**Long-stroke pneumatic parallel gripper**

**Who needs it and why**
- Builders of loading cells for machine tools. Their robots pick blanks and finished parts of very different widths in three shifts, and want one gripper without finger changes.

**What it must do**
- Two jaws move in step and centre the part within ±0.1 mm.
- Stroke: 60 mm a jaw, in 0.35 s at 6 bar.
- Force a jaw at 6 bar, at the level of the finger face: 600 N closing, 490 N opening.
- Carry a 6 kg workpiece by friction.
- Each jaw bears 3,000 N of static pull, square to the finger face at its middle.
- Survive one jaw hitting an obstacle at full pressure.

**Limits**
- At most 200 x 115 x 95 mm without fingers, and 5 kg.
- Filtered air, 3 to 8 bar; 5 to 80 °C; IP40, no washdown.
- The cell supplies the valve, the throttles and any pressure-holding valve.

**Must fit**
- Mounting: two M10 threads 84 mm apart, or M8 screws from the jaw side; two 8 mm pins 120 mm apart.
- Air: G1/8 hoses, or M5 hoseless ports 70 mm apart in the mounting face.
- Fingers: three M6 screws a jaw, 16 mm apart, in 10 mm centring sleeves.
- Sensing: 4 mm round magnetic switches; inductive sensor blocks on M3 sliding nuts.

**Service**
- Cylinder seals are changed with hand tools while the fingers stay on.

**Volume, cost and maker**
- 400 a year, this size only.
- Upper middle of the market: buyers compare prices, but a stopped cell costs them more than the gripper.
- The maker is a general engineering firm with turning, milling, grinding, gear cutting, sheet metal and assembly. Foundries, extruders, moulders, heat treaters and platers are within reach.

The designer's answer:

**Sixty millimetres a jaw in a 200 mm body**

The stroke decides the layout. If both jaws share one slot end to end, the body must hold two jaw lengths and 120 mm of travel. At the 200 mm limit that leaves 40 mm of guide each, far too little against the tilt of a gripping finger. I put the jaws side by side, in two slots that run the whole length of the body. Each jaw can then be 103 mm long, and the length adds up: 103 of jaw, 60 of stroke, 13 for the piece that drives it, and 4 spare, so 180 mm. The whole jaw stays in its slot at both ends of travel.

For the guide I compare round rods with a T-slot. Two 16 mm rods under a jaw, 160 mm between supports, sag 1,500 x 160³ / (48 x 210,000 x 3,217) = 0.19 mm under the 3,000 N pull. A T-slot carries the jaw along its length. The wing beside the rack has only 2.3 mm of land and takes about half the pull. The middle finger seat lies 24.5 mm from the jaw's middle, so about 75 mm of length carries, and the peak is 2 x 1,500 / (75 x 2.3) = 17 MPa. I take the T-slot.

**One large cylinder or two small ones**

One cylinder could drive one jaw, and gearing the other. It would have to give both grips, about 1,400 N with losses. That asks for 55 mm of bore, so 63 in the usual sizes. With 26 mm of jaw above the slot floor, 8 mm of floor and 5 mm underneath, the gripper becomes 102 mm high, over the limit. Every grip would also load the gear teeth.

So each jaw gets its own cylinder under its slot. A 32 mm bore gives only 482 N at 6 bar. A 40 mm bore with a 16 mm rod pushes 1,257 x 0.6 = 754 N and pulls 1,056 x 0.6 = 633 N. The rods extend to close, because closing needs more.

Under each slot, one half holds the bore and the other the driver, which reaches down from the jaw's tail to the rod. The two sides are the same thing turned half round, so the cylinders point opposite ways and almost all pieces are shared.

**What friction leaves of the thrust**

The rod pushes 54 mm below the finger face. The tilted jaw bears near its ends, about 95 mm apart. With greased friction of 0.08 at both contacts, the loss factor is 1 + 2 x 0.08 x 54 / 95 = 1.09. I allow 90 N for seals. That leaves 609 N closing and 498 N opening. Fingers that grip 20 mm higher and meet on the middle line add lever and twist: 1 + 0.16 x (74 + 26) / 95 = 1.17, or 568 N.

**Taking the thrust round the corner**

Jaw and driver in one piece would mean milling away most of a large block and hardening an awkward L. I make them separate: the jaw in 16MnCr5, case hardened and ground for sliding, the driver in tempered 42CrMo4. Two 3 mm dowels locate the driver and two M6 screws hold it.

Closing pushes the driver away from the jaw, 1,005 N at 8 bar. At the lower screw the moment is 1,005 x 33.5 = 33.7 N m, and the section weakened by the counterbore sees about 190 MPa. Aluminium would not stand that over millions of cycles.

A rod clamped to the driver would feel every bit of jaw play as side load in its guide. A shoulder screw, seated in the rod, therefore leaves the driver 0.3 mm of float all round and 0.15 mm along the axis. The rod's nose has two flats in a cross slot of the driver, which holds it while the screw is tightened.

**Keeping the jaws in step**

A pinion between the jaws meshes with a rack on each foot. In a normal grip it carries only the difference between the two sides. If one jaw is blocked, the other cylinder's 1,005 N goes through the teeth. Module 1 with 26 teeth puts 1,005 / (13.2 x 1 x 0.346) = 220 MPa at the root, which suits case-hardened steel. The tip circle of 28 passes the 30.5 mm core of the M32 lid thread, so the pinion can go in after the jaws.

Both racks push the axle the same way, 2,010 N together. It is pressed into the body, and the lid steadies its free end. A drawn-cup needle bearing HK1012 runs on it.

Each mesh has 0.08 mm of backlash, which lets the part's centre wander ±0.04 mm. The bearing's play adds 0.015.

**Air in a crowded block**

The body is milled from 6061-T6. An extrusion would give the slots their rough shape, but 400 bodies are only 72 m of profile, and slots and bores need cutting anyway. A 30 µm hard coat, sealed with PTFE, covers slots and bores; only threads, dowel holes and press seats are masked. The bores are honed before it and polished after.

The lower G1/8 ports feed both cover ends and close. The upper ones feed both rod ends and open. Our drills reach 14 diameters, so the 4 mm galleries go at most 56 mm in one bite, are stepped, and the closing one is drilled from both ends. The narrowest way, 3.3 mm, carries 2 x 1,056 x 171 mm³/s at 8.6 mm², about 42 m/s, so throttles should set the speed. Two M5 ports underneath give the hoseless feed.

Each piston carries a ring magnet. The jaws are geared together, so one switch groove beside one bore serves both. One driver has a seat for the cam that trips inductive switches.

**Ends of travel, assembly and seals**

Polyurethane rings, 1 mm proud, stop the piston at both ends. At full opening the driver stays 1.3 mm from the rod guide, which covers that 1 mm and the cover's 0.15 mm of end float.

The rod guide is a bronze gland, screwed in through the bore. Pressure and the piston's blow both press its flange against the body, so its thread only keeps it there. The cover sits behind a retaining ring.

Plugs go in first. Then each side in turn gets its rod guide, piston, jaw, driver and cover. With the jaws closed, axle, pinion and lid go in.

To change a cylinder's seals I shut off the supply, let out the held air, take out one shoulder screw and one retaining ring, draw out cover, piston and rod, and unscrew the gland with a pin key. Jaw and fingers stay where they are. The pieces we make are turned or milled from bar and block, which suits 400 a year.

**Against the brief**

- Stroke 60 mm: met; the cover's end float and the buffers' give make up for the rod's end float.
- 600 and 490 N: 609 and 498 N calculated. The margin is thin, rests on assumed friction and leaves the slot covers at most 8 N of drag a jaw, so to be tested.
- 6 kg: held at 6 bar, but on too little margin. At 568 N and friction 0.1 the grip holds 114 N against 59 N, a factor of 1.9; a friction grip wants 2, with the robot's acceleration counted in the load. Missed at 3 bar, where the same grip holds only 49 N. The fingers need pads with a friction of 0.3 on oily parts, to be tested: they would triple the 49 N to 147 N, or 142 N after 8 N of cover drag a jaw, twice the load at up to 2.0 m/s².
- 0.35 s: to be tested.
- Centring ±0.1 mm: ±0.055 mm from backlash and bearing; guide play, tooth errors and the give of the pads to be tested.
- 3,000 N pull: met on the land, 17 MPa of 276 at yield, slightly more where the lid's thread cuts into the lip. The lip bends at 6 x 40 x 4 / 8² = 15 MPa, but the strip that this thread leaves, 1.5 mm wide, has to be worked out before release.
- Blocked jaw: met at a standstill at 8 bar: teeth 220 of about 430 MPa, driver 190 of 750, axle 2,010 x 9.25 / 82 = 227 of 590 even without the lid. The blow comes on top; its force must be calculated with the heaviest fingers before release, and repeated impact is to be tested.
- Size: met without slot covers, 180 x 102.2 x 84 mm. One plug stands 0.2 mm proud, because the bore wall behind it is only 5 mm.
- Mass: met by estimate, 2.6 + 2 x 0.72 + 0.05 = 4.1 kg.
- 3 to 8 bar: met but for the payload at 3 bar, where about 263 N of closing force remains. At 8 bar the cover's 1,072 N shear the rim outside its ring at 3 MPa, of about 160.
- 5 to 80 °C: NBR and polyurethane seals, to be tested.
- IP40: missed, since a 1 mm wire gets into the open slots. Covers that fold up as the jaws travel have to be worked out, since rigid ones would stand out 60 mm and the 200 mm limit leaves 10 mm at each end; their drag will cost some grip.
- Mounting, air, finger and sensor interfaces: met in size: M10 at 84 mm, bored 8.5 mm through for M8, pins at 120, G1/8 ports, M5 ports at 70, finger screws at 16 in 10 mm seats, a 4.2 mm switch groove and a slot for M3 nuts; switching to be tested.
- Seal change: met without slot covers; these must open with hand tools, to free the shoulder screw.
- Price: not costed.

The weak spots are my own trades. The jaw slots are open, without wipers, so dust reaches the guides, and a worn slot costs a new body. That stays open: the covers must keep dust out too, and an endurance run must show how long slots, seals and teeth last in three shifts. Nothing inside holds the grip if the air fails. So the cell must fit a pressure-holding valve in the closing line, with a switch that stops the robot at low pressure and a hand vent for seal changes. Where the retaining ring's groove passes the switch groove, only 0.4 mm of metal remains, outside the sealed length; a first body must show that it survives cutting, or the switch groove moves up.

**Parts that could drop, slots that stand open**

The model that follows has no slot covers yet, and can't be released without them, because the brief asks for IP40. The pads belong to the fingers and the holding valve to the cell. The instructions demand both and hold the robot to 2.0 m/s² at 3 bar, because a 6 kg part could fall; release also waits until the pads are tested and the lip's strip and the blow are worked out.

design.py (build123d, millimetres) builds the pieces and their assembly, and ends with product, the parts list, where each made piece names the folder of its shop programs. Its other words: bodies: what moves as one, the first standing still; joins: how the copies of a body hold; joints: a tree, each at 0 in the pose drawn; flexible: thin and springy; stops: copies that meet at the end of a range; couples: gears, screws, belts and cables; order: each copy with the way it comes from, and how far; show: about six seconds of the product at work; stands: false if it is held, hung or bolted down; mounted: what a wall, door or bench holds; yearly: how many are made in a year; spec: the ratings, loads, sizes and flows of such a product; drives: what moves each axis; tools: tool points with their payload. Part 1 of 2:

FILE: design.py
"""Long-stroke pneumatic parallel gripper: two opposed cylinders, two T-slot jaws, one synchronising pinion."""
import math
from collections import namedtuple

from build123d import *


# ---- Housing. The near half is described; the far half is the same, turned half round about z.
LENGTH, WIDTH, HEIGHT = 180, 102, 82
EDGE_R = 4
EDGE_BREAK, SMALL_CHAMFER = 0.4, 0.3
LEAD_IN = 0.5
STROKE = 60
COAT_ROOM = 0.04  # sealing bores are cut this much over size; the hard coat takes 0.03 of it

# T-slots
GUIDE_Y = 26
NECK_W = 17
FOOT_SLOT_W, FOOT_SLOT_H = 28.6, 16
FLOOR_Z = 58
LIP_Z = FLOOR_Z + FOOT_SLOT_H
LIP_CHAMFER = 0.7
GUIDE_PLAY = 0.08  # the hard coat takes 0.03 of it
DRIVER_SLOT_Z = 21

# Jaws and drivers, closed
JAW_L, FOOT_W = 103, 28
NOSE_X, JAW_TOP_Z = 29, 84
JAW_CHAMFER = 0.5
RELIEF_H, RELIEF_DEPTH = 2.1, 0.3  # run-out for the grinding wheel
RAMP_L, RAMP_ANGLE = 2, 10  # sole and wings run out in ground ramps, so that no edge meets the hard coat
LAND_Y, RACK_SET_BACK = 11.5, 0.5  # the inner wing slides on unbroken lands; its teeth stand clear of lip and floor
GREASE_GROOVE_X, GREASE_GROOVE_R, GREASE_GROOVE_DEPTH = 68, 5, 0.4  # across the sole, from the rack to the outer wing
RAMP_DEPTH = RAMP_L * math.tan(math.radians(RAMP_ANGLE))
JAW_Z = FLOOR_Z + GUIDE_PLAY / 2
JAW_H, FOOT_H, JAW_NECK_W = JAW_TOP_Z - JAW_Z, FOOT_SLOT_H - GUIDE_PLAY, NECK_W - GUIDE_PLAY
RAMP_Y = JAW_NECK_W / 2 + 0.2
TAIL_X = NOSE_X - JAW_L
FINGER_FROM_NOSE, FINGER_PITCH = 11, 16
FINGER_XS = [JAW_L - FINGER_FROM_NOSE - k * FINGER_PITCH for k in range(3)]
SLEEVE_D = 10  # H7 seats for centring sleeves
SLEEVE_DEPTH = 4
DRIVER_T, DRIVER_W, DRIVER_CHAMFER = 13, 16.5, 0.5
DRIVER_X = TAIL_X - DRIVER_T
DRIVER_SCREW_ZS = (63.5, 76)
PIN_D, PIN_L, PIN_YS, PIN_HOLE_DEPTH, PIN_PLAY = 3, 8, (-5, 5), 5, 0.02  # two dowels, pressed into the driver, locate and clock it on the jaw
PIN_Z = sum(DRIVER_SCREW_ZS) / 2
CAM_SEAT_W, CAM_SEAT_DEPTH = 7, 1
CAM_HOLE_PITCH = 9.5
CAM_HOLE_X = DRIVER_T - CAM_SEAT_W / 2
OVERTRAVEL = 1.3  # room for the buffer's give and the cover's end float
DRIVER_SLOT_END_X = TAIL_X + STROKE + OVERTRAVEL

# Cylinders. Mouth, cover seat and bore step down by cones, so that each seal is squeezed only once it has passed the ring groove or the air feed.
AXIS_Z = 30
BORE_D, ROD_D = 40, 16
BORE_END_X = -3
BORE_LEAD_X, BORE_LEAD_ANGLE = 74, 15  # where the running bore ends
MOUTH_D, MOUTH_CHAMFER = 42, 1  # the cover's O-ring, 41.9 across, passes it untouched
COVER_SEAT_D = 41.3  # the air feed opens into it, clear of the piston seal, 41 across
COVER_LEAD_X, COVER_LEAD_ANGLE = 84.6, 30  # leads the O-ring in and stops the cover
RING_T, RING_GROOVE_D, RING_GROOVE_W = 1.75, 44.5, 1.85  # DIN 472, 42 x 1.75
RING_GROOVE_X = 85.65  # the cover has 0.15 of end float; the rim outside the groove is 2.5 wide and takes 3 MPa at 8 bar
COVER_X, COVER_T, COVER_PLAY, COVER_EDGE = 81, 4.6, 0.1, 0.2
COVER_BOSS_D, COVER_BOSS_X = 25, 89.5
CORD, CORD_GROOVE_W, CORD_GROOVE_DEPTH, CORD_LAND = 1.5, 2.1, 1.2, 1.2  # static O-rings, squeezed 20%
COVER_O_RING_D, GUIDE_O_RING_D, ROD_O_RING_D = 38.5, 27, 10
COVER_BOSS_Z = COVER_BOSS_X - COVER_X

# Rod guides: glands that are screwed in through the bore with a pin key, and come out with their seals
ROD_GUIDE_D, ROD_GUIDE_PLAY, GUIDE_SEAT_DEPTH, GUIDE_LEAD_ANGLE = 30, 0.02, 4.8, 20
GUIDE_FLANGE_D, GUIDE_FLANGE_T, GUIDE_PILOT_L = 35, 4.5, 4.3
GUIDE_NECK_D, GUIDE_NECK_W = 26.6, 1.5  # run-out of the thread
KEY_HOLE_D, KEY_HOLE_PITCH, KEY_HOLE_DEPTH = 3, 29, 2.5
WIPER_HOLE_D, ROD_SEAL_Z = 19.5, 2  # the wiper is outermost, and 8 of greased bearing lie behind the seal
ROD_SEAL_D, ROD_SEAL_W, ROD_SEAL_GROOVE_W = 22, 3.5, 4
ROD_GUIDE_X, GUIDE_FACE_X = DRIVER_SLOT_END_X, BORE_END_X + GUIDE_FLANGE_T
ROD_GUIDE_L, GUIDE_FLANGE_Z = GUIDE_FACE_X - ROD_GUIDE_X, BORE_END_X - ROD_GUIDE_X
GUIDE_PILOT_Z, GUIDE_GROOVE_Z = GUIDE_FLANGE_Z - GUIDE_PILOT_L, GUIDE_FLANGE_Z - CORD_LAND - CORD_GROOVE_W

# Rods. Each floats in its driver on a shoulder screw: the jaw's play lets the driver swing 0.14, and none of that reaches the guide.
ROD_PLAY = 0.08  # the chrome takes 0.03 of it
ROD_LEAD_L, ROD_LEAD_DEPTH = 1.3, 0.5
ROD_FLOAT, ROD_END_FLOAT = 0.3, 0.15
FLATS_W, FLATS_L, FLATS_SLOT_DEPTH = 11, 3.3, 3  # the flats pass the seal untouched; a spanner holds them on the bench, a slot in the driver afterwards
SHOULDER_D, SHOULDER_L = 8, 10
ROD_X = TAIL_X - FLATS_SLOT_DEPTH

# Pistons
BUFFER_D, BUFFER_BORE, BUFFER_T, BUFFER_RECESS = 24, 17, 2.5, 1.5
BUFFER_LIP_D, BUFFER_FLOOR_D = 23.4, 24.2  # the recess is dovetailed, so that its lip keeps the buffer
HOLDER_D, HOLDER_RIM, HOLDER_HUB_L = 36, 1.5, 2
MAGNET_BORE, MAGNET_T, MAGNET_PLAY = 28, 4, 0.3
PISTON_D, PISTON_LAND, SEAL_Z = 39.6, 1.3, 1.6
BAND_GROOVE_D, BAND_GROOVE_W, BAND_W = 37, 4.2, 4
SEAL_GROOVE_D, SEAL_GROOVE_W = 32, 3.25
SPIGOT_D, SPIGOT_L, SPIGOT_PLAY = 10, 7, 0.04
BAND_Z = SEAL_Z + SEAL_GROOVE_W + PISTON_LAND
MAGNET_SEAT_D, MAGNET_SEAT_L = MAGNET_BORE - MAGNET_PLAY, MAGNET_T + MAGNET_PLAY
HOLDER_T = MAGNET_SEAT_L + HOLDER_RIM
PISTON_X = GUIDE_FACE_X + BUFFER_T - BUFFER_RECESS
HOLDER_X = COVER_X - STROKE - BUFFER_T + BUFFER_RECESS - HOLDER_T
PISTON_L = HOLDER_X - PISTON_X
ROD_L = PISTON_X + BUFFER_RECESS - ROD_X
ROD_O_RING_SEAT_D = SPIGOT_D + 2 * CORD_GROOVE_DEPTH

# Pinion
MODULE, TEETH, PRESSURE_ANGLE = 1, 26, 20
BACKLASH = 0.08  # of each mesh, half off the pinion and half off the rack; the teeth stay as quenched
PINION_W, PINION_PLAY = 14, 0.5
PITCH_R, TOOTH_PITCH = MODULE * TEETH / 2, math.pi * MODULE
TIP_R, ROOT_R = PITCH_R + MODULE, PITCH_R - 1.25 * MODULE
RACK_GAP_XS = [-TAIL_X + k * TOOTH_PITCH for k in range(-22, 4)]
AXLE_D, AXLE_PRESS, AXLE_SEAT_L, AXLE_LEAD_L = 10, 0.03, 18, 1
COLLAR_D, COLLAR_T = 18, 2
UNDERCUT_L, UNDERCUT_RAMP, UNDERCUT_R = 1.2, 1.6, 0.8  # grinding reliefs at the collar
PILOT_L, PILOT_PLAY = 3.5, 0.03  # the pinion cover steadies the axle and is tightened against its end
NEEDLE_D, NEEDLE_W, NEEDLE_PLAY = 14, 12, 0.03  # HK1012
PINION_BORE_D = NEEDLE_D - 0.02  # N6 seat for the drawn cup
PINION_Z = FLOOR_Z + COLLAR_T + PINION_PLAY / 2
LID_Z = FLOOR_Z + COLLAR_T + PINION_W + PINION_PLAY
JOURNAL_END_Z = LID_Z - FLOOR_Z
LID_T, LID_CHAMFER = HEIGHT - LID_Z, 0.9
SPANNER_D, SPANNER_PITCH, SPANNER_DEPTH = 2.5, 21, 3
NIPPLE_X, NIPPLE_RECESS_D, NIPPLE_RECESS_DEPTH = 22, 8.5, 2
NIPPLE_HOLE_D, NIPPLE_HOLE_DEPTH = 6, 16
GREASE_WAY_D, GREASE_WAY_X, GREASE_WAY_Z, GREASE_WAY_H = 20, 11, 67, 3

# Tapped holes: size, pitch, tap drill, depth of thread, depth drilled, countersink
Thread = namedtuple("Thread", "d pitch core depth drilled sink")
PORT = Thread(9.728, 0.907, 8.8, 9.8, 11.5, 10.5)  # G1/8, ISO 228; 7.5 of full thread behind the tap's lead, for the studs of ISO 16030
LID_THREAD = Thread(32, 1.5, 30.5, 11, HEIGHT - FLOOR_Z, 32.4)
GUIDE_THREAD = Thread(28, 1, 27, 7, 8.7, 28.2)  # from the floor of the guide's seat
MOUNT_THREAD = Thread(10, 1.5, 8.5, 15, 47, 10.6)
END_THREAD = Thread(5, 0.8, 4.2, 8, 11, 5.5)
BRACKET_THREAD = Thread(5, 0.8, 4.2, 6, 7.2, 7)
BASE_PORT = Thread(5, 0.8, 4.2, 6.8, 8.5, 5.5)
PLUG_M5 = Thread(5, 0.8, 4.2, 6.4, None, 5.6)
DEEP_PLUG = PLUG_M5._replace(depth=7.4)
PLUG_M6 = Thread(6, 1, 5, 7.7, None, 6.4)
CROSSING_PLUG = PLUG_M6._replace(depth=7)  # the near bore's wall is 5 thick, so its plug engages 0.8 d; it takes 23 N at 8 bar
FINGER_THREAD = Thread(6, 1, 5, 16, 19, 6.4)
TAIL_THREAD = Thread(6, 1, 5, 13, 16, 6.6)
CAM_THREAD = Thread(2.5, 0.45, 2.05, 3.5, 4.5, 2.9)
ROD_NOSE_THREAD = Thread(6, 1, 5, 13, 16, 6.2)  # from the floor of the shoulder's seat
ROD_SPIGOT_THREAD = Thread(6, 1, 5, 15, 18, 6.6)

# Socket screws: size, length, head, key; clearance hole, counterbore and its depth
Screw = namedtuple("Screw", "d length head key hole bore sunk")
DRIVER_SCREW = Screw(6, 16, 10, 5, 6.6, 11, 6.2)  # ISO 4762, 10.9; 12 N m
ROD_SCREW = Screw(6, 11, 13, 4, SHOULDER_D + 2 * ROD_FLOAT, 14, 6)  # ISO 7379, the length beyond its shoulder; 6 N m, against the rod and not the driver
PISTON_SCREW = Screw(6, 16, 13.6, 4, 6.6, 14.5, 3.4)  # ISO 7380-2, 9 N m
ROD_SCREW_X = DRIVER_X + ROD_SCREW.sunk - ROD_END_FLOAT
SHOULDER_SEAT_DEPTH = ROD_SCREW_X + SHOULDER_L - ROD_X
DRIVER_H = JAW_TOP_Z - AXIS_Z
DRIVER_HOLES = [(0, ROD_SCREW), *[(z - AXIS_Z, DRIVER_SCREW) for z in DRIVER_SCREW_ZS]]

# Mounting faces
MOUNT_XS, MOUNT_BORE_D = (-42, 42), 14
MOUNT_BORE_DEPTH = 37
DOWEL_XS, DOWEL_D, DOWEL_DEPTH = (-60, 60), 8, 10  # H7, for ISO 8734 pins
END_HOLE_Y, END_HOLE_Z, END_HOLE_LOW_Z = 42, 51, 14
END_HOLES = [(0, END_HOLE_LOW_Z), (0, END_HOLE_Z), (END_HOLE_Y, END_HOLE_Z), (-END_HOLE_Y, END_HOLE_Z)]
BRACKET_XS, BRACKET_Z = (-74, 23), 55.5

# Sensor grooves
NUT_SLOT_XS, NUT_SLOT_Z, NUT_SLOT_W, NUT_ENTRY_D = (-80.5, -19), 67.2, 3.6, 7.5
NUT_W, NUT_H, NUT_SLOT_DEPTH = 6, 2, 4  # for the M3 sliding nuts of the sensor blocks
SWITCH_X, SWITCH_Z = -16, 39.5
SWITCH_D, SWITCH_DEPTH, SWITCH_END_R = 4.2, 4.25, 1  # C-slot for 4 mm round switches, which slide in from the end and clamp under its lips
SWITCH_SLIT_W, SWITCH_LIP_BREAK = 3.2, 0.15
SWITCH_SLIT_DEPTH = 3.6
SWITCH_Y = SWITCH_DEPTH - SWITCH_D / 2 - WIDTH / 2
LABEL_X, LABEL_Z, LABEL_W, LABEL_H, LABEL_R, LABEL_T = -45.3, 30, 21, 19, 3, 0.2
LABEL_MARGIN, LABEL_RECESS = 0.5, 0.3

# Air ways. The lower ports close the jaws, the upper ones open them.
PORT_XS, CLOSE_Z, OPEN_Z = (0, 45), 8, 52
GALLERY_Z, FEED_X = 4.7, 78.7
GALLERY_Y = -41  # behind the full thread of the ports
FEED_POCKET_D, FEED_POCKET_W, FEED_POCKET_Z = 20, 3, 14
BASE_PORT_Y = 35
GALLERY_D, LINK_D, LINK_ANGLE = 4, 3.3, 20
CLOSE_STEP, OPEN_STEP, GALLERY_REACH = 69, 50, 56  # long galleries are stepped and meet from both sides
PLUG_SUNK = 0.2
PORT_PLUG_L, CROSSING_PLUG_L = 5, 5  # the other plugs are as long as they are thick

# A drilling: its mouth, direction, diameter and depth, the thread of its plug and how far this is sunk
Drilling = namedtuple("Drilling", "at along d depth plug sunk", defaults=(None, PLUG_SUNK))
X_END, Y_SIDE = LENGTH / 2, WIDTH / 2
LINK_WAY = (0, math.cos(math.radians(LINK_ANGLE)), -math.sin(math.radians(LINK_ANGLE)))
DRILLINGS = {
    "closing gallery, left": Drilling((-X_END, -END_HOLE_Y, GALLERY_Z), (1, 0, 0), PLUG_M5.core, GALLERY_REACH + 1, DEEP_PLUG, 1.2),
    "closing gallery, right": Drilling((X_END, GALLERY_Y, GALLERY_Z), (-1, 0, 0), PLUG_M6.core, CLOSE_STEP, PLUG_M6),
    "closing gallery, middle": Drilling((X_END - CLOSE_STEP, GALLERY_Y, GALLERY_Z), (-1, 0, 0), GALLERY_D, GALLERY_REACH),
    "near cover feed": Drilling((FEED_X, -Y_SIDE, GALLERY_Z), (0, 1, 0), PLUG_M5.core, Y_SIDE - GUIDE_Y + 4, PLUG_M5),
    "far cover feed, front": Drilling((-FEED_X, -Y_SIDE, GALLERY_Z), (0, 1, 0), PLUG_M5.core, Y_SIDE + 1, PLUG_M5),
    "far cover feed, back": Drilling((-FEED_X, Y_SIDE, GALLERY_Z), (0, -1, 0), PLUG_M5.core, Y_SIDE + 1, PLUG_M5),
    "base port link": Drilling((0, PORT.drilled - Y_SIDE, CLOSE_Z), (0, 1, 0), LINK_D, Y_SIDE - PORT.drilled - BASE_PORT_Y),
    "opening gallery, right": Drilling((X_END, GALLERY_Y, OPEN_Z), (-1, 0, 0), PLUG_M6.core, OPEN_STEP, PLUG_M6),
    "opening gallery, middle": Drilling((X_END - OPEN_STEP, GALLERY_Y, OPEN_Z), (-1, 0, 0), GALLERY_D, X_END - OPEN_STEP),
    "rod side link": Drilling((0, PORT.drilled - Y_SIDE - 1, END_HOLE_Z - 0.5), LINK_WAY, LINK_D, 12),
    "rod side crossing": Drilling((0, -Y_SIDE, AXIS_Z), (0, 1, 0), PLUG_M6.core, Y_SIDE + GUIDE_Y - BORE_D / 2 + 2, CROSSING_PLUG, -PLUG_SUNK),
}
BASE_PORTS = [(-BASE_PORT_Y, BASE_PORT), (BASE_PORT_Y, BASE_PORT._replace(drilled=14))]  # closing, opening

ON_BASE = (Align.CENTER, Align.CENTER, Align.MIN)
UNDER_TOP = (Align.CENTER, Align.CENTER, Align.MAX)
HALVES = (Location(), Rot(0, 0, 180))


def mouth(at, along):
    """The place of a hole or screw that enters at a point and runs along a direction."""
    return Plane(at, z_dir=-Vector(along)).location


def on_axis(x):
    """The place of a round piece on the near cylinder's axis, its z toward the cover."""
    return Location((x, -GUIDE_Y, AXIS_Z), (0, 90, 0))


def both(place):
    return [half * place for half in HALVES]


def chamfered_hole(d, depth, edge):
    """Cuts a hole with a 45 degree lead-in at the current locations."""
    Cylinder(d / 2, depth, align=UNDER_TOP, mode=Mode.SUBTRACT)
    Cone(d / 2, d / 2 + edge, edge, align=UNDER_TOP, mode=Mode.SUBTRACT)


def tapped(thread):
    """Cuts a countersunk, tapped hole at the current locations."""
    chamfered_hole(thread.d, thread.depth, (thread.sink - thread.d) / 2)
    if thread.drilled:
        Hole(thread.core / 2, thread.drilled)


def half_section(points):
    """The sketch of a round piece from (diameter, z) corners."""
    with BuildSketch(Plane.XZ) as section:
        with BuildLine():
            Polyline(*[(d / 2, z) for d, z in points], close=True)
        make_face()
    return section.sketch


def drilled(d, depth):
    """The room that a twist drill leaves under z = 0."""
    with BuildPart() as hole:
        revolve(half_section([(0, 0), (d, 0), (d, -depth), (0, -depth - 0.3 * d)]), Axis.Z)
    return hole.part


def mirrored(half):
    """A symmetric outline from its right half."""
    return half + [(-y, z) for y, z in reversed(half)]


def slot_outline(floor_z=None):
    """A T-slot across its length, about its own middle; with floor_z, the driver's slot under it too."""
    neck, foot, c = NECK_W / 2, FOOT_SLOT_W / 2, LIP_CHAMFER
    under = [(neck, floor_z), (neck, FLOOR_Z)] if floor_z else []
    return mirrored(under + [(foot, FLOOR_Z), (foot, LIP_Z), (neck + c, LIP_Z), (neck, LIP_Z + c), (neck, HEIGHT - c), (neck + 2 * c, HEIGHT + c)])


def cone(d, x, wide_d, angle):
    """The corners of a lead-in that opens from d at x."""
    return [(d, x), (wide_d, x + (wide_d - d) / 2 / math.tan(math.radians(angle)))]


# The sealing bores as they are cut, and the lead-in of each
CUT_GUIDE_D, CUT_BORE_D, CUT_SEAT_D, CUT_MOUTH_D = (d + COAT_ROOM for d in (ROD_GUIDE_D, BORE_D, COVER_SEAT_D, MOUTH_D))
GUIDE_SEAT_X = BORE_END_X - GUIDE_SEAT_DEPTH
GUIDE_LEAD = [(CUT_GUIDE_D, BORE_END_X - CORD_LAND), (CUT_GUIDE_D + 2 * CORD_LAND * math.tan(math.radians(GUIDE_LEAD_ANGLE)), BORE_END_X)]
BORE_LEAD = cone(CUT_BORE_D, BORE_LEAD_X, CUT_SEAT_D, BORE_LEAD_ANGLE)
COVER_LEAD = cone(CUT_SEAT_D, COVER_LEAD_X, CUT_MOUTH_D, COVER_LEAD_ANGLE)


def make_housing():
    with BuildPart() as housing:
        Box(LENGTH, WIDTH, HEIGHT, align=ON_BASE)
        fillet(housing.edges() - housing.edges().group_by(Axis.Z)[0], EDGE_R)

        for half in HALVES:
            cover_end = Plane(half * Plane.YZ.offset(X_END).location * Pos(-GUIDE_Y, 0))
            driver_end = Plane(half * Plane.YZ.offset(-X_END).location * Pos(-GUIDE_Y, 0))
            # T-slot
            with BuildSketch(driver_end):
                Polygon(*slot_outline(), align=None)
            extrude(amount=LENGTH, mode=Mode.SUBTRACT)
            # Driver slot: a flat floor, and a square end round the rod
            with BuildSketch(Plane(half * Pos(DRIVER_SLOT_END_X - X_END, -GUIDE_Y, DRIVER_SLOT_Z))):
                SlotOverall(LENGTH, NECK_W)
            extrude(amount=FLOOR_Z - DRIVER_SLOT_Z, mode=Mode.SUBTRACT)
            with BuildSketch(driver_end):
                with Locations((0, (AXIS_Z + FLOOR_Z) / 2)):
                    SlotCenterToCenter(FLOOR_Z - AXIS_Z, NECK_W, rotation=90)
            extrude(amount=X_END + DRIVER_SLOT_END_X, mode=Mode.SUBTRACT)
            # Broken edges at both mouths
            for end, outline, way in ((driver_end, slot_outline(DRIVER_SLOT_Z), 1), (cover_end, slot_outline(), -1)):
                with BuildSketch(end):
                    Polygon(*outline, align=None)
                    offset(amount=EDGE_BREAK, kind=Kind.INTERSECTION)
                with BuildSketch(end.offset(way * EDGE_BREAK)):
                    Polygon(*outline, align=None)
                loft(ruled=True, mode=Mode.SUBTRACT)

        # Cylinders: guide seat, bore, cover seat and ring groove, then the guide's thread
        bore = half_section([
            (0, GUIDE_SEAT_X), (CUT_GUIDE_D, GUIDE_SEAT_X), *GUIDE_LEAD, (CUT_BORE_D, BORE_END_X), *BORE_LEAD, *COVER_LEAD,
            (CUT_MOUTH_D, RING_GROOVE_X), (RING_GROOVE_D, RING_GROOVE_X), (RING_GROOVE_D, RING_GROOVE_X + RING_GROOVE_W),
            (CUT_MOUTH_D, RING_GROOVE_X + RING_GROOVE_W), (CUT_MOUTH_D, X_END - MOUTH_CHAMFER),
            (CUT_MOUTH_D + 2 * MOUTH_CHAMFER, X_END), (0, X_END)])
        for place in both(on_axis(0)):
            revolve(place * bore, Axis(place), mode=Mode.SUBTRACT)
        with Locations(*both(on_axis(GUIDE_SEAT_X))):
            tapped(GUIDE_THREAD)
        # Crescents that lead the closing air from the cross drillings into the cover seats
        with Locations(*both(Location((FEED_X, -GUIDE_Y, FEED_POCKET_Z), (0, 90, 0)))):
            Cylinder(FEED_POCKET_D / 2, FEED_POCKET_W, mode=Mode.SUBTRACT)

        # Jaw face: pinion pocket, axle seat, grease nipple, mounting counterbores
        with Locations((0, 0, HEIGHT)):
            tapped(LID_THREAD)
        with Locations((0, 0, FLOOR_Z)):
            chamfered_hole(AXLE_D, AXLE_SEAT_L + 1, LEAD_IN)
        with Locations((NIPPLE_X, 0, HEIGHT)):
            CounterBoreHole(NIPPLE_HOLE_D / 2, NIPPLE_RECESS_D / 2, NIPPLE_RECESS_DEPTH, NIPPLE_HOLE_DEPTH)
            chamfered_hole(NIPPLE_RECESS_D, NIPPLE_RECESS_DEPTH, EDGE_BREAK)
        with Locations((GREASE_WAY_X, 0, GREASE_WAY_Z)):
            Cylinder(GREASE_WAY_D / 2, GREASE_WAY_H, align=ON_BASE, mode=Mode.SUBTRACT)
        with Locations(*[(x, 0, HEIGHT) for x in MOUNT_XS]):
            chamfered_hole(MOUNT_BORE_D, MOUNT_BORE_DEPTH, EDGE_BREAK)

        # Mounting face: threads, dowel holes, hoseless ports
        with Locations(*[mouth((x, 0, 0), (0, 0, 1)) for x in MOUNT_XS]):
            tapped(MOUNT_THREAD)
        with Locations(*[mouth((x, 0, 0), (0, 0, 1)) for x in DOWEL_XS]):
            chamfered_hole(DOWEL_D, DOWEL_DEPTH, LEAD_IN)
        for y, thread in BASE_PORTS:
            with Locations(mouth((0, y, 0), (0, 0, 1))):
                tapped(thread)

        # End faces; on the right, the opening gallery takes the place of the last hole
        with Locations(*[mouth((-X_END, y, z), (1, 0, 0)) for y, z in END_HOLES], *[mouth((X_END, y, z), (-1, 0, 0)) for y, z in END_HOLES[:-1]]):
            tapped(END_THREAD)

        # Port face: ports, bracket threads, T-slot for the sensor blocks, recess for the label
        with Locations(*[mouth((x, -Y_SIDE, z), (0, 1, 0)) for x in PORT_XS for z in (CLOSE_Z, OPEN_Z)]):
            tapped(PORT)
        with Locations(*[mouth((x, -Y_SIDE, BRACKET_Z), (0, 1, 0)) for x in BRACKET_XS]):
            tapped(BRACKET_THREAD)
        for width, height in ((NUT_SLOT_W, NUT_SLOT_DEPTH), (NUT_W, NUT_H)):
            with BuildSketch(Plane.XZ.offset(Y_SIDE - NUT_SLOT_DEPTH)):
                with Locations((sum(NUT_SLOT_XS) / 2, NUT_SLOT_Z)):
                    SlotCenterToCenter(NUT_SLOT_XS[1] - NUT_SLOT_XS[0], width)
            extrude(amount=height, mode=Mode.SUBTRACT)
        with Locations(mouth((NUT_SLOT_XS[0], -Y_SIDE, NUT_SLOT_Z), (0, 1, 0))):
            add(drilled(NUT_ENTRY_D, NUT_SLOT_DEPTH), mode=Mode.SUBTRACT)
        with BuildSketch(Plane.XZ.offset(Y_SIDE)):
            with Locations((LABEL_X, LABEL_Z)):
                RectangleRounded(LABEL_W + 2 * LABEL_MARGIN, LABEL_H + 2 * LABEL_MARGIN, LABEL_R + LABEL_MARGIN)
        extrude(amount=-LABEL_RECESS, mode=Mode.SUBTRACT)

        # Switch groove beside the near bore; the jaws are geared together, so that it serves for both
        with BuildPart(mode=Mode.SUBTRACT) as groove:
            with Locations(Location((SWITCH_X - SWITCH_END_R, SWITCH_Y, SWITCH_Z), (0, 90, 0))):
                Cylinder(SWITCH_D / 2, LENGTH, align=ON_BASE)
            fillet(groove.faces().sort_by(Axis.X)[0].edges(), SWITCH_END_R)
            for depth, taper in ((SWITCH_SLIT_DEPTH, 0), (SWITCH_LIP_BREAK, -45)):
                with BuildSketch(Plane.XZ.offset(Y_SIDE - depth)):
                    with Locations((SWITCH_X + X_END, SWITCH_Z)):
                        SlotCenterToCenter(LENGTH, SWITCH_SLIT_W)
                extrude(amount=2 * depth, taper=taper)

        # Galleries and cross drillings
        for hole in DRILLINGS.values():
            with Locations(mouth(hole.at, hole.along)):
                add(drilled(hole.d, hole.depth), mode=Mode.SUBTRACT)
                if hole.plug:
                    tapped(hole.plug)
    return housing.part


def make_jaw():
    """Tail face at x = 0, sole at z = 0, rack toward +y."""
    foot, neck, c = FOOT_W / 2, JAW_NECK_W / 2, JAW_CHAMFER
    lean = math.tan(math.radians(PRESSURE_ANGLE))
    pitch_y = GUIDE_Y - PITCH_R
    with BuildPart() as jaw:
        with BuildSketch(Plane.YZ):
            Polygon(*mirrored([(foot, 0), (foot, FOOT_H), (neck - RELIEF_DEPTH, FOOT_H), (neck - RELIEF_DEPTH, FOOT_H + RELIEF_H),
                               (neck, FOOT_H + RELIEF_H), (neck, JAW_H)]), align=None)
        extrude(amount=JAW_L)
        chamfer(jaw.faces().sort_by(Axis.Z)[-1].edges(), c)
        wing = jaw.edges().filter_by_position(Axis.Z, FOOT_H - 0.01, FOOT_H + 0.01).sort_by(Axis.Y)[0]
        chamfer(jaw.faces().sort_by(Axis.Z)[0].edges() + [wing], c)
        # The rack is set back from both sliding faces, and the ends of its teeth are chamfered
        with BuildSketch(Plane.YZ):
            for z, way in ((0, 1), (FOOT_H, -1)):
                step = z + way * RACK_SET_BACK
                Polygon(*[(LAND_Y, z), (foot, z), (foot, step + way * c), (foot - c, step), (LAND_Y, step)][::way], align=None)
        extrude(amount=JAW_L, mode=Mode.SUBTRACT)
        with BuildSketch():
            with Locations(*[(x, pitch_y) for x in RACK_GAP_XS]):
                Polygon(*mirrored([(TOOTH_PITCH / 4 + BACKLASH / 4 + y * lean, y) for y in (-1.25 * MODULE, 1.25 * MODULE)]), align=None)
        extrude(amount=FOOT_H, mode=Mode.SUBTRACT)
        # Ramps at both ends of the sole and of each wing
        for z, way, y0, y1 in ((0, 1, -foot, foot), (FOOT_H, -1, -foot, -RAMP_Y), (FOOT_H, -1, RAMP_Y, foot)):
            with BuildSketch(Plane.XZ.offset(-y1)):
                for x, inward in ((0, 1), (JAW_L, -1)):
                    Polygon(*[(x, z), (x + inward * RAMP_L, z), (x, z + way * RAMP_DEPTH)][::way * inward], align=None)
            extrude(amount=y1 - y0, mode=Mode.SUBTRACT)
        with Locations(Location((GREASE_GROOVE_X, 0, GREASE_GROOVE_DEPTH - GREASE_GROOVE_R), (90, 0, 0))):
            Cylinder(GREASE_GROOVE_R, FOOT_W, mode=Mode.SUBTRACT)
        # Finger holes
        with Locations(*[(x, 0, JAW_H) for x in FINGER_XS]):
            chamfered_hole(SLEEVE_D, SLEEVE_DEPTH, SMALL_CHAMFER)
            Hole(FINGER_THREAD.d / 2, FINGER_THREAD.depth)
            Hole(FINGER_THREAD.core / 2, FINGER_THREAD.drilled)
        with Locations(*[mouth((0, 0, z - JAW_Z), (1, 0, 0)) for z in DRIVER_SCREW_ZS]):
            tapped(TAIL_THREAD)
        with Locations(*[mouth((0, y, PIN_Z - JAW_Z), (1, 0, 0)) for y in PIN_YS]):
            chamfered_hole(PIN_D + PIN_PLAY, PIN_HOLE_DEPTH, SMALL_CHAMFER)
    return jaw.part


def make_driver():
    """Outer face at x = 0, the rod's axis at z = 0."""
    with BuildPart() as driver:
        with BuildSketch(Plane.YZ):
            Circle(DRIVER_W / 2)
            Rectangle(DRIVER_W, DRIVER_H, align=(Align.CENTER, Align.MIN))
        extrude(amount=DRIVER_T)
        chamfer(driver.edges().filter_by(lambda e: e.center().X < 0.01 or e.center().X > DRIVER_T - 0.01 or e.center().Z > DRIVER_H - 0.01), DRIVER_CHAMFER)
        for z, screw in DRIVER_HOLES:
            with Locations(mouth((0, 0, z), (1, 0, 0))):
                Hole(screw.hole / 2, DRIVER_T)
                chamfered_hole(screw.bore, screw.sunk, EDGE_BREAK)
        # On the jaw's side: the slot for the rod's flats, and the dowel holes
        with Locations((DRIVER_T, 0, 0)):
            Box(FLATS_SLOT_DEPTH, DRIVER_W, FLATS_W + 2 * ROD_FLOAT, align=(Align.MAX, Align.CENTER, Align.CENTER), mode=Mode.SUBTRACT)
        with Locations(*[mouth((DRIVER_T, y, PIN_Z - AXIS_Z), (-1, 0, 0)) for y in PIN_YS]):
            chamfered_hole(PIN_D, PIN_HOLE_DEPTH, SMALL_CHAMFER)
    return driver.part


def make_cam_driver():
    """The driver on the port side, with the seat for the cam that trips inductive switches."""
    plain = make_driver()
    with BuildPart() as driver:
        add(plain)
        with Locations((DRIVER_T, 0, DRIVER_H)):
            Box(CAM_SEAT_W, DRIVER_W, CAM_SEAT_DEPTH, align=(Align.MAX, Align.CENTER, Align.MAX), mode=Mode.SUBTRACT)
        with Locations((CAM_HOLE_X, 0, DRIVER_H - CAM_SEAT_DEPTH)):
            with GridLocations(0, CAM_HOLE_PITCH, 1, 2):
                tapped(CAM_THREAD)
    return driver.part


def rod_profile(stock=0.0):
    """Driver end at z = 0; stock is left on the running face for grinding."""
    nose, d, spigot, end = ROD_D - ROD_PLAY - 2 * ROD_LEAD_DEPTH, ROD_D - ROD_PLAY + 2 * stock, SPIGOT_D - SPIGOT_PLAY, ROD_L + SPIGOT_L
    return [(nose - 2 * LEAD_IN, 0), (nose, LEAD_IN), (nose, FLATS_L), (d, FLATS_L + ROD_LEAD_L * (1 + stock / ROD_LEAD_DEPTH)),
            (d, ROD_L), (spigot, ROD_L), (spigot, end - 2 * LEAD_IN), (spigot - 2 * EDGE_BREAK, end)]


def make_piston_rod():
    with BuildPart() as rod:
        revolve(half_section([(0, 0), *rod_profile(), (0, ROD_L + SPIGOT_L)]), Axis.Z)
        with PolarLocations(FLATS_W / 2, 2):
            Box(ROD_D, ROD_D, FLATS_L, align=(Align.MIN, Align.CENTER, Align.MIN), mode=Mode.SUBTRACT)
        with Locations(mouth((0, 0, 0), (0, 0, 1))):
            chamfered_hole(SHOULDER_D, SHOULDER_SEAT_DEPTH, SMALL_CHAMFER)
        with Locations(mouth((0, 0, SHOULDER_SEAT_DEPTH), (0, 0, 1))):
            tapped(ROD_NOSE_THREAD)
        with Locations((0, 0, ROD_L + SPIGOT_L)):
            tapped(ROD_SPIGOT_THREAD)
    return rod.part


def groove(floor_d, z, width):
    """The section of an outside groove."""
    return half_section([(floor_d, z), (LENGTH, z), (LENGTH, z + width), (floor_d, z + width)])


def buffer_recess(face_z, way):
    """The wall of a buffer's recess, from a face inward along way."""
    return [(BUFFER_LIP_D + 2 * SMALL_CHAMFER, face_z), (BUFFER_LIP_D, face_z + way * SMALL_CHAMFER), (BUFFER_FLOOR_D, face_z + way * BUFFER_RECESS)]


# Rod side at z = 0
PISTON_PROFILE = [(PISTON_D - 2 * LEAD_IN, 0), (PISTON_D, LEAD_IN), (PISTON_D, PISTON_L - SMALL_CHAMFER), (PISTON_D - 2 * SMALL_CHAMFER, PISTON_L)]


def make_piston():
    with BuildPart() as piston:
        revolve(half_section([(0, 0), *PISTON_PROFILE, (0, PISTON_L)]), Axis.Z)
        revolve(groove(SEAL_GROOVE_D, SEAL_Z, SEAL_GROOVE_W), Axis.Z, mode=Mode.SUBTRACT)
        revolve(groove(BAND_GROOVE_D, BAND_Z, BAND_GROOVE_W), Axis.Z, mode=Mode.SUBTRACT)
        revolve(half_section([(0, 0), *buffer_recess(0, 1), (0, BUFFER_RECESS)]), Axis.Z, mode=Mode.SUBTRACT)
        with Locations(mouth((0, 0, BUFFER_RECESS), (0, 0, 1))):
            chamfered_hole(ROD_O_RING_SEAT_D, CORD_GROOVE_W, SMALL_CHAMFER)
        with Locations(mouth((0, 0, BUFFER_RECESS + CORD_GROOVE_W), (0, 0, 1)), (0, 0, PISTON_L)):
            chamfered_hole(SPIGOT_D, PISTON_L, SMALL_CHAMFER)
    return piston.part


# The face against the piston at z = 0
HOLDER_PROFILE = [(SPIGOT_D - SPIGOT_PLAY - 2 * SMALL_CHAMFER, -HOLDER_HUB_L), (SPIGOT_D - SPIGOT_PLAY, SMALL_CHAMFER - HOLDER_HUB_L), (SPIGOT_D - SPIGOT_PLAY, 0),
                  (MAGNET_SEAT_D - 2 * LEAD_IN, 0), (MAGNET_SEAT_D, LEAD_IN), (MAGNET_SEAT_D, MAGNET_SEAT_L), (HOLDER_D - 2 * SMALL_CHAMFER, MAGNET_SEAT_L),
                  (HOLDER_D, MAGNET_SEAT_L + SMALL_CHAMFER), (HOLDER_D, HOLDER_T - SMALL_CHAMFER), (HOLDER_D - 2 * SMALL_CHAMFER, HOLDER_T)]


def make_magnet_holder():
    with BuildPart() as holder:
        revolve(half_section([(0, -HOLDER_HUB_L), *HOLDER_PROFILE, (0, HOLDER_T)]), Axis.Z)
        with Locations((0, 0, HOLDER_T)):
            CounterBoreHole(PISTON_SCREW.hole / 2, PISTON_SCREW.bore / 2, PISTON_SCREW.sunk, HOLDER_T + HOLDER_HUB_L)
        revolve(half_section([(0, HOLDER_T), *buffer_recess(HOLDER_T, -1), (0, HOLDER_T - BUFFER_RECESS)]), Axis.Z, mode=Mode.SUBTRACT)
    return holder.part


# Outer face at z = 0: thread, pilot and flange
GUIDE_PILOT_D = ROD_GUIDE_D - ROD_GUIDE_PLAY
ROD_GUIDE_PROFILE = [(GUIDE_THREAD.d - 2 * LEAD_IN, 0), (GUIDE_THREAD.d, LEAD_IN), (GUIDE_THREAD.d, GUIDE_PILOT_Z), (GUIDE_PILOT_D - 2 * COVER_EDGE, GUIDE_PILOT_Z),
                     (GUIDE_PILOT_D, GUIDE_PILOT_Z + COVER_EDGE), (GUIDE_PILOT_D, GUIDE_FLANGE_Z), (GUIDE_FLANGE_D - 2 * SMALL_CHAMFER, GUIDE_FLANGE_Z),
                     (GUIDE_FLANGE_D, GUIDE_FLANGE_Z + SMALL_CHAMFER), (GUIDE_FLANGE_D, ROD_GUIDE_L - SMALL_CHAMFER), (GUIDE_FLANGE_D - 2 * SMALL_CHAMFER, ROD_GUIDE_L)]


def make_rod_guide():
    with BuildPart() as guide:
        revolve(half_section([(0, 0), *ROD_GUIDE_PROFILE, (0, ROD_GUIDE_L)]), Axis.Z)
        revolve(groove(GUIDE_NECK_D, GUIDE_PILOT_Z - GUIDE_NECK_W, GUIDE_NECK_W), Axis.Z, mode=Mode.SUBTRACT)
        revolve(groove(ROD_GUIDE_D - 2 * CORD_GROOVE_DEPTH, GUIDE_GROOVE_Z, CORD_GROOVE_W), Axis.Z, mode=Mode.SUBTRACT)
        with Locations((0, 0, ROD_GUIDE_L)):
            chamfered_hole(ROD_D, ROD_GUIDE_L, SMALL_CHAMFER)
            with PolarLocations(KEY_HOLE_PITCH / 2, 2):
                chamfered_hole(KEY_HOLE_D, KEY_HOLE_DEPTH, SMALL_CHAMFER)
        with Locations(mouth((0, 0, 0), (0, 0, 1))):
            chamfered_hole(WIPER_HOLE_D, ROD_SEAL_Z, LEAD_IN)
        with Locations((0, 0, ROD_SEAL_Z)):
            Cylinder(ROD_SEAL_D / 2, ROD_SEAL_GROOVE_W, align=ON_BASE, mode=Mode.SUBTRACT)
    return guide.part


# Inner face at z = 0; the cone under the flange lies on the seat's lead-in
COVER_D, COVER_FLANGE_D = COVER_SEAT_D - COVER_PLAY, MOUTH_D - COVER_PLAY
COVER_CONE = [(d, cone(CUT_SEAT_D, COVER_LEAD_X - COVER_X, d, COVER_LEAD_ANGLE)[1][1]) for d in (COVER_D, COVER_FLANGE_D)]
COVER_PROFILE = [(COVER_D - 2 * SMALL_CHAMFER, 0), (COVER_D, SMALL_CHAMFER), *COVER_CONE, (COVER_FLANGE_D, COVER_T - COVER_EDGE), (COVER_FLANGE_D - 2 * COVER_EDGE, COVER_T),
                 (COVER_BOSS_D, COVER_T), (COVER_BOSS_D, COVER_BOSS_Z - LEAD_IN), (COVER_BOSS_D - 2 * LEAD_IN, COVER_BOSS_Z)]


def make_cylinder_cover():
    with BuildPart() as cover:
        revolve(half_section([(0, 0), *COVER_PROFILE, (0, COVER_BOSS_Z)]), Axis.Z)
        revolve(groove(COVER_SEAT_D - 2 * CORD_GROOVE_DEPTH, CORD_LAND, CORD_GROOVE_W), Axis.Z, mode=Mode.SUBTRACT)
    return cover.part


def make_pinion():
    pressure = math.radians(PRESSURE_ANGLE)
    base_r = PITCH_R * math.cos(pressure)

    def flank(r, side):
        roll = math.acos(min(base_r / r, 1))
        angle = (TOOTH_PITCH / 2 - BACKLASH / 2) / (2 * PITCH_R) + math.tan(pressure) - pressure - math.tan(roll) + roll
        return side * r * math.sin(angle), r * math.cos(angle)

    radii = [base_r + (TIP_R - base_r) * (k / 5) ** 1.5 for k in range(6)]
    with BuildSketch() as tooth:
        with BuildLine():
            for side in (1, -1):
                Line(flank(ROOT_R - 1, side), flank(base_r, side))
                Spline(*[flank(r, side) for r in radii])
            ThreePointArc(flank(TIP_R, 1), (0, TIP_R), flank(TIP_R, -1))
            Line(flank(ROOT_R - 1, 1), flank(ROOT_R - 1, -1))
        make_face()
    with BuildPart() as pinion:
        with BuildSketch():
            Circle(ROOT_R)
            with PolarLocations(0, TEETH):
                add(tooth.sketch)
        extrude(amount=PINION_W)
        # The ends of the teeth are chamfered, to slide into mesh
        revolve(half_section([(0, 0), (2 * (TIP_R - LEAD_IN), 0), (2 * (TIP_R + LEAD_IN), 2 * LEAD_IN), (2 * (TIP_R + LEAD_IN), PINION_W - 2 * LEAD_IN),
                              (2 * (TIP_R - LEAD_IN), PINION_W), (0, PINION_W)]), Axis.Z, mode=Mode.INTERSECT)
        with Locations((0, 0, PINION_W)):
            chamfered_hole(PINION_BORE_D, PINION_W, LEAD_IN)
    return pinion.part


def axle_profile(stock=0.0):
    """The collar's underside at z = 0; stock is left on seat and journal for grinding."""
    seat, journal, pilot, end = AXLE_D + AXLE_PRESS, AXLE_D, AXLE_D - PILOT_PLAY, JOURNAL_END_Z + PILOT_L
    return [(seat - 2 * EDGE_BREAK, -AXLE_SEAT_L), (seat + 2 * stock, AXLE_LEAD_L * (1 + stock / EDGE_BREAK) - AXLE_SEAT_L), (seat + 2 * stock, 0), (COLLAR_D, 0), (COLLAR_D, COLLAR_T),
            (journal + 2 * stock, COLLAR_T), (journal + 2 * stock, JOURNAL_END_Z - LEAD_IN), (pilot + 2 * stock, JOURNAL_END_Z),
            (pilot + 2 * stock, end - LEAD_IN - stock), (pilot - 2 * LEAD_IN, end)]


def undercut(d, z, way):
    """The corners of a grinding relief that runs down to the shoulder at z, from the side that way points to."""
    floor = d - 2 * RELIEF_DEPTH
    return [(d + 2 * RELIEF_DEPTH, z + way * (UNDERCUT_L + UNDERCUT_RAMP)), (floor, z + way * UNDERCUT_L), (floor, z), (COLLAR_D + 1, z)]


UNDERCUTS = undercut(AXLE_D + AXLE_PRESS, 0, -1), undercut(AXLE_D, COLLAR_T, 1)


def make_pinion_axle():
    with BuildPart() as axle:
        revolve(half_section([(0, -AXLE_SEAT_L), *axle_profile(), (0, JOURNAL_END_Z + PILOT_L)]), Axis.Z)
        for corners in UNDERCUTS:
            revolve(half_section(corners), Axis.Z, mode=Mode.SUBTRACT)
        roots = axle.edges().filter_by(GeomType.CIRCLE).filter_by_position(Axis.Z, -0.01, COLLAR_T + 0.01).filter_by(lambda e: e.radius < AXLE_D / 2)
        fillet(roots, UNDERCUT_R)
    return axle.part


def make_pinion_cover():
    with BuildPart() as lid:
        Cylinder(LID_THREAD.d / 2, LID_T, align=ON_BASE)
        chamfer(lid.edges().filter_by(GeomType.CIRCLE), LID_CHAMFER)
        with Locations(mouth((0, 0, 0), (0, 0, 1))):
            chamfered_hole(AXLE_D, PILOT_L, EDGE_BREAK)
        with Locations((0, 0, LID_T)):
            with GridLocations(0, SPANNER_PITCH, 1, 2):
                chamfered_hole(SPANNER_D, SPANNER_DEPTH, SMALL_CHAMFER)
    return lid.part


# ---- Bought parts
def hex_socket(key, top_z, depth):
    with BuildSketch(Plane.XY.offset(top_z - depth)) as socket:
        RegularPolygon(key / 2, 6, major_radius=False)
    return socket.sketch


def make_cap_screw(screw):
    d, head, tip = screw.d, screw.head, 0.6
    with BuildPart() as part:
        revolve(half_section([(0, -screw.length), (d - 2 * tip, -screw.length), (d, tip - screw.length), (d, 0), (head, 0), (head, 0.9 * d), (0.9 * head, d), (0, d)]), Axis.Z)
        extrude(hex_socket(screw.key, d, 0.55 * d), amount=d, mode=Mode.SUBTRACT)
    return part.part


def make_shoulder_screw(screw):
    """ISO 7379; the underside of its head at z = 0."""
    d, shoulder, height, tip, end = screw.d, SHOULDER_D - 0.02, 5.5, 0.6, -SHOULDER_L - screw.length
    with BuildPart() as part:
        revolve(half_section([(0, end), (d - 2 * tip, end), (d, end + tip), (d, -SHOULDER_L), (shoulder, -SHOULDER_L), (shoulder, 0),
                              (screw.head, 0), (screw.head, height - tip), (screw.head - 2 * tip, height), (0, height)]), Axis.Z)
        extrude(hex_socket(screw.key, height, 3.3), amount=height, mode=Mode.SUBTRACT)
    return part.part


def make_dowel():
    with BuildPart() as dowel:
        Cylinder(PIN_D / 2, PIN_L, align=ON_BASE)
        chamfer(dowel.edges().filter_by(GeomType.CIRCLE), SMALL_CHAMFER)
    return dowel.part


def make_flanged_screw(screw):
    """ISO 7380-2: a button head on a flange."""
    r, tip, flange, dome, height = screw.d / 2, 0.6, 1.2, 5, 3.3
    with BuildPart() as part:
        with BuildSketch(Plane.XZ):
            with BuildLine():
                Polyline((r, height), (0, height), (0, -screw.length), (r - tip, -screw.length), (r, tip - screw.length), (r, 0),
                         (screw.head / 2, 0), (screw.head / 2, flange), (dome, flange))
                RadiusArc((r, height), (dome, flange), 5.6)
            make_face()
        revolve(axis=Axis.Z)
        extrude(hex_socket(screw.key, height, 2.1), amount=height, mode=Mode.SUBTRACT)
    return part.part


def make_plug(d, length, key):
    """A grub screw or port plug, its top face at z = 0."""
    with BuildPart() as part:
        revolve(half_section([(0, -length), (d - 1.2, -length), (d, 0.6 - length), (d, -0.3), (d - 0.6, 0), (0, 0)]), Axis.Z)
        extrude(hex_socket(key, 0, 0.4 * d if d < 8 else 0.7 * length), amount=d, mode=Mode.SUBTRACT)
    return part.part


def make_o_ring(bore):
    with BuildPart() as ring:
        Torus((bore + CORD) / 2, CORD / 2)
    return ring.part


def make_ring(d, bore, height):
    with BuildPart() as ring:
        Cylinder(d / 2, height, align=ON_BASE)
        Cylinder(bore / 2, height, align=ON_BASE, mode=Mode.SUBTRACT)
    return ring.part


def make_piston_seal():
    """As moulded: half a millimetre higher than the room between groove and bore."""
    with BuildPart() as seal:
        with BuildSketch(Plane.XZ):
            with Locations(((BORE_D + SEAL_GROOVE_D) / 4, 0)):
                SlotOverall((BORE_D - SEAL_GROOVE_D) / 2 + 0.5, 2.6)
        revolve(axis=Axis.Z)
    return seal.part


def make_rod_seal():
    """A U-cup, its lips toward +z, with a wiper lip on its back; as moulded."""
    inner, outer, w = ROD_D, ROD_SEAL_D, ROD_SEAL_W
    with BuildPart() as seal:
        revolve(half_section([(inner + 0.6, 0.4), (inner - 0.4, -1.1), (inner + 0.6, -1.4), (inner + 3, 0), (outer - 0.2, 0), (outer + 0.4, w - 0.5), (outer - 0.4, w),
                              (outer - 1.4, w), (outer - 2.4, w / 2), (inner + 2.4, w / 2), (inner + 1.4, w), (inner + 0.4, w), (inner - 0.5, w - 0.5)]), Axis.Z)
    return seal.part


def make_guide_band():
    with BuildPart() as band:
        Cylinder((BORE_D - GUIDE_PLAY) / 2, BAND_W, align=ON_BASE)
        Cylinder(BAND_GROOVE_D / 2, BAND_W, align=ON_BASE, mode=Mode.SUBTRACT)
        Box(BORE_D, 2, BAND_W, align=(Align.MIN, Align.CENTER, Align.MIN), mode=Mode.SUBTRACT)
    return band.part


def make_retaining_ring():
    """DIN 472, as it sits in its groove, the gap toward -x."""
    r, back, lug, eye, gap = RING_GROOVE_D / 2, 4.1, 5.9, 2.5, 20
    with BuildPart() as ring:
        with BuildSketch():
            Circle(r)
            with Locations((-0.8, 0)):
                Circle(r - back + 0.8, mode=Mode.SUBTRACT)
            with PolarLocations(r - 1.25 - lug / 2, 2, 180 - gap, 4 * gap):
                Circle(lug / 2)
                Circle(eye / 2, mode=Mode.SUBTRACT)
            Rectangle(r, 9, align=(Align.MAX, Align.CENTER), mode=Mode.SUBTRACT)
        extrude(amount=RING_T)
    return ring.part


def make_grease_nipple():
    """Funnel type, DIN 3405, to drive in; the underside of its head at z = 0."""
    shank = NIPPLE_HOLE_D + 0.04
    with BuildPart() as nipple:
        revolve(half_section([(3, -5.5), (shank - 0.8, -5.5), (shank, -4.5), (shank, 0), (8, 0), (8, 1.6), (6.8, 1.6), (2, 0.5), (0, 0.5), (0, -1), (3, -1)]), Axis.Z)
        Sphere(1.2)
    return nipple.part


def make_label():
    with BuildPart() as label:
        with BuildSketch():
            RectangleRounded(LABEL_W, LABEL_H, LABEL_R)
        extrude(amount=LABEL_T)
    return label.part

def plugs(*threads):
    """The places of the plugs of one size."""
    return [mouth(hole.at, hole.along) * Pos(0, 0, -hole.sunk) for hole in DRILLINGS.values() if hole.plug in threads]


if __name__ == "__main__":
    jaw, rod, piston, holder, guide, cover = make_jaw(), make_piston_rod(), make_piston(), make_magnet_holder(), make_rod_guide(), make_cylinder_cover()
    driver_screw, rod_screw, piston_screw = make_cap_screw(DRIVER_SCREW), make_shoulder_screw(ROD_SCREW), make_flanged_screw(PISTON_SCREW)
    buffer, magnet = make_ring(BUFFER_D, BUFFER_BORE, BUFFER_T), make_ring(HOLDER_D, MAGNET_BORE, MAGNET_T)
    driver_places = both(Pos(DRIVER_X, -GUIDE_Y, AXIS_Z))
    assembly = Compound(children=[
        Location() * make_housing(),  # Housing-1
        *[place * jaw for place in both(Pos(TAIL_X, -GUIDE_Y, JAW_Z))],  # Jaw
        driver_places[0] * make_cam_driver(),  # Cam driver-1
        driver_places[1] * make_driver(),  # Driver-1
        *[half * mouth((DRIVER_X + DRIVER_SCREW.sunk, -GUIDE_Y, z), (1, 0, 0)) * driver_screw for half in HALVES for z in DRIVER_SCREW_ZS],  # Driver screw
        *[half * mouth((TAIL_X + PIN_L / 2, y - GUIDE_Y, PIN_Z), (1, 0, 0)) * make_dowel() for half in HALVES for y in PIN_YS],  # Dowel
        *[place * rod_screw for place in both(mouth((ROD_SCREW_X, -GUIDE_Y, AXIS_Z), (1, 0, 0)))],  # Rod screw
        *[place * rod for place in both(on_axis(ROD_X))],  # Piston rod
        *[place * holder for place in both(on_axis(HOLDER_X))],  # Magnet holder
        *[place * piston for place in both(on_axis(PISTON_X))],  # Piston
        *[place * magnet for place in both(on_axis(HOLDER_X + MAGNET_PLAY))],  # Ring magnet
        *[place * make_guide_band() for place in both(on_axis(PISTON_X + BAND_Z + (BAND_GROOVE_W - BAND_W) / 2))],  # Guide band
        *[place * make_piston_seal() for place in both(on_axis(PISTON_X + SEAL_Z + SEAL_GROOVE_W / 2))],  # Piston seal
        *[place * make_o_ring(ROD_O_RING_D) for place in both(on_axis(PISTON_X + BUFFER_RECESS + CORD_GROOVE_W / 2))],  # Rod O-ring
        *[place * piston_screw for place in both(on_axis(HOLDER_X + HOLDER_T - PISTON_SCREW.sunk))],  # Piston screw
        *[half * on_axis(x) * buffer for half in HALVES for x in (GUIDE_FACE_X, HOLDER_X + HOLDER_T - BUFFER_RECESS)],  # Buffer
        *[place * guide for place in both(on_axis(ROD_GUIDE_X))],  # Rod guide
        *[place * make_rod_seal() for place in both(on_axis(ROD_GUIDE_X + ROD_SEAL_Z))],  # Rod seal
        *[place * make_o_ring(GUIDE_O_RING_D) for place in both(on_axis(ROD_GUIDE_X + GUIDE_GROOVE_Z + CORD_GROOVE_W / 2))],  # Guide O-ring
        *[place * cover for place in both(on_axis(COVER_X))],  # Cylinder cover
        *[place * make_o_ring(COVER_O_RING_D) for place in both(on_axis(COVER_X + CORD_LAND + CORD_GROOVE_W / 2))],  # Cover O-ring
        *[place * make_retaining_ring() for place in both(on_axis(RING_GROOVE_X + RING_GROOVE_W - RING_T))],  # Retaining ring
        Pos(0, 0, FLOOR_Z) * make_pinion_axle(),  # Pinion axle-1
        Pos(0, 0, PINION_Z) * make_pinion(),  # Pinion-1
        Pos(0, 0, PINION_Z + (PINION_W - NEEDLE_W) / 2) * make_ring(NEEDLE_D, AXLE_D + NEEDLE_PLAY, NEEDLE_W),  # Needle bearing-1
        Pos(0, 0, LID_Z) * make_pinion_cover(),  # Pinion cover-1
        Pos(NIPPLE_X, 0, HEIGHT - NIPPLE_RECESS_DEPTH) * make_grease_nipple(),  # Grease nipple-1
        *[mouth((0, PLUG_SUNK - Y_SIDE, z), (0, 1, 0)) * make_plug(PORT.d, PORT_PLUG_L, 5) for z in (CLOSE_Z, OPEN_Z)],  # Port plug
        *[place * make_plug(PLUG_M5.d, PLUG_M5.d, 2.5) for place in plugs(PLUG_M5, DEEP_PLUG) + [mouth((0, y, PLUG_SUNK), (0, 0, 1)) for y, _ in BASE_PORTS]],  # Small plug
        *[place * make_plug(PLUG_M6.d, PLUG_M6.d, 3) for place in plugs(PLUG_M6)],  # Gallery plug
        plugs(CROSSING_PLUG)[0] * make_plug(CROSSING_PLUG.d, CROSSING_PLUG_L, 3),  # Crossing plug-1
        Plane.XZ.offset(Y_SIDE - LABEL_RECESS).location * Pos(LABEL_X, LABEL_Z) * make_label(),  # Label-1
    ])


# ---- The product
def moving(n, driver):
    """All that travels with jaw n."""
    once = ("Jaw", "Rod screw", "Piston rod", "Magnet holder", "Piston", "Ring magnet", "Guide band", "Piston seal", "Rod O-ring", "Piston screw")
    return [driver, *[f"{name}-{n}" for name in once], *[f"{name}-{k}" for name in ("Driver screw", "Dowel", "Buffer") for k in (2 * n - 1, 2 * n)]]


def put(name, way=None, travel=None):
    return {"put": [name], "from": list(way), "travel": travel} if way else {"put": [name]}


def fit_side(n, driver, sign):
    """The steps that build one cylinder and its jaw."""
    cover_end, driver_end = (sign, 0, 0), (-sign, 0, 0)
    return [
        {"group": f"guide {n}", "steps": [put(f"Rod guide-{n}"), put(f"Rod seal-{n}", driver_end, 15), put(f"Guide O-ring-{n}", driver_end, 15)]},
        put(f"@guide {n}", cover_end, 115),  # 15 N m
        {"group": f"holder {n}", "steps": [put(f"Magnet holder-{n}"), put(f"Ring magnet-{n}", driver_end, 15)]},
        {"group": f"piston {n}", "steps": [
            put(f"Piston-{n}"), put(f"Piston seal-{n}", driver_end, 15), {"put": [f"Guide band-{n}"], "in_place": "opened"},
            put(f"Rod O-ring-{n}", driver_end, 15), put(f"Piston rod-{n}", driver_end, 20), put(f"@holder {n}", cover_end, 15), put(f"Piston screw-{n}", cover_end, 30),
            put(f"Buffer-{2 * n - 1}", driver_end, 90), put(f"Buffer-{2 * n}", cover_end, 15)]},
        put(f"@piston {n}", cover_end, 175),
        put(f"Jaw-{n}", driver_end, 130),
        {"group": f"driver {n}", "steps": [put(driver), put(f"Dowel-{2 * n - 1}", cover_end, 15), put(f"Dowel-{2 * n}", cover_end, 15)]},
        put(f"@driver {n}", driver_end, 30),  # the rod's flats lie level
        put(f"Driver screw-{2 * n - 1}", driver_end, 35),
        put(f"Driver screw-{2 * n}", driver_end, 35),
        put(f"Rod screw-{n}", driver_end, 40),
        {"group": f"cover {n}", "steps": [put(f"Cylinder cover-{n}"), put(f"Cover O-ring-{n}", driver_end, 15)]},
        put(f"@cover {n}", cover_end, 25),
        put(f"Retaining ring-{n}", cover_end, 15)]


def plug_ways(*threads):
    return [hole.along for hole in DRILLINGS.values() if hole.plug in threads]


def made(folder, material, finish, **more):
    return {"folder": folder, "material": material, "finish": finish, **more}


def thread_from(male, thread, top_z, length):
    return [{"male": male, "d": thread.d, "pitch": thread.pitch, "from": [0, 0, top_z], "to": [0, 0, top_z - length]}]


ALUMINIUM, BRONZE = "aluminium 6061-T6", "phosphor bronze"
CASE_STEEL, DRIVER_STEEL, ROD_STEEL = "case-hardening steel 16MnCr5", "alloy steel 42CrMo4", "steel C45"
JAW_NEWTONS, JAW_PEAK_NEWTONS, STROKE_SECONDS = 600, 800, 0.35  # closing, at 6 and at 8 bar
UP = (0, 0, 1)
PLUG_WAYS = {"Port plug": [(0, 1, 0)] * 2, "Small plug": plug_ways(PLUG_M5, DEEP_PLUG) + [UP] * len(BASE_PORTS), "Gallery plug": plug_ways(PLUG_M6), "Crossing plug": plug_ways(CROSSING_PLUG)}
GUIDE_THREADS = [{"male": False, "d": GUIDE_THREAD.d, "pitch": GUIDE_THREAD.pitch, "from": [sign * GUIDE_SEAT_X, -sign * GUIDE_Y, AXIS_Z],
                  "to": [sign * (GUIDE_SEAT_X - GUIDE_THREAD.depth), -sign * GUIDE_Y, AXIS_Z]} for sign in (1, -1)]
GUIDE_THREAD_L = GUIDE_PILOT_Z - GUIDE_NECK_W
CLOSE_PORT, OPEN_PORT = [[PORT_XS[1], 2 - Y_SIDE, z] for z in (CLOSE_Z, OPEN_Z)]
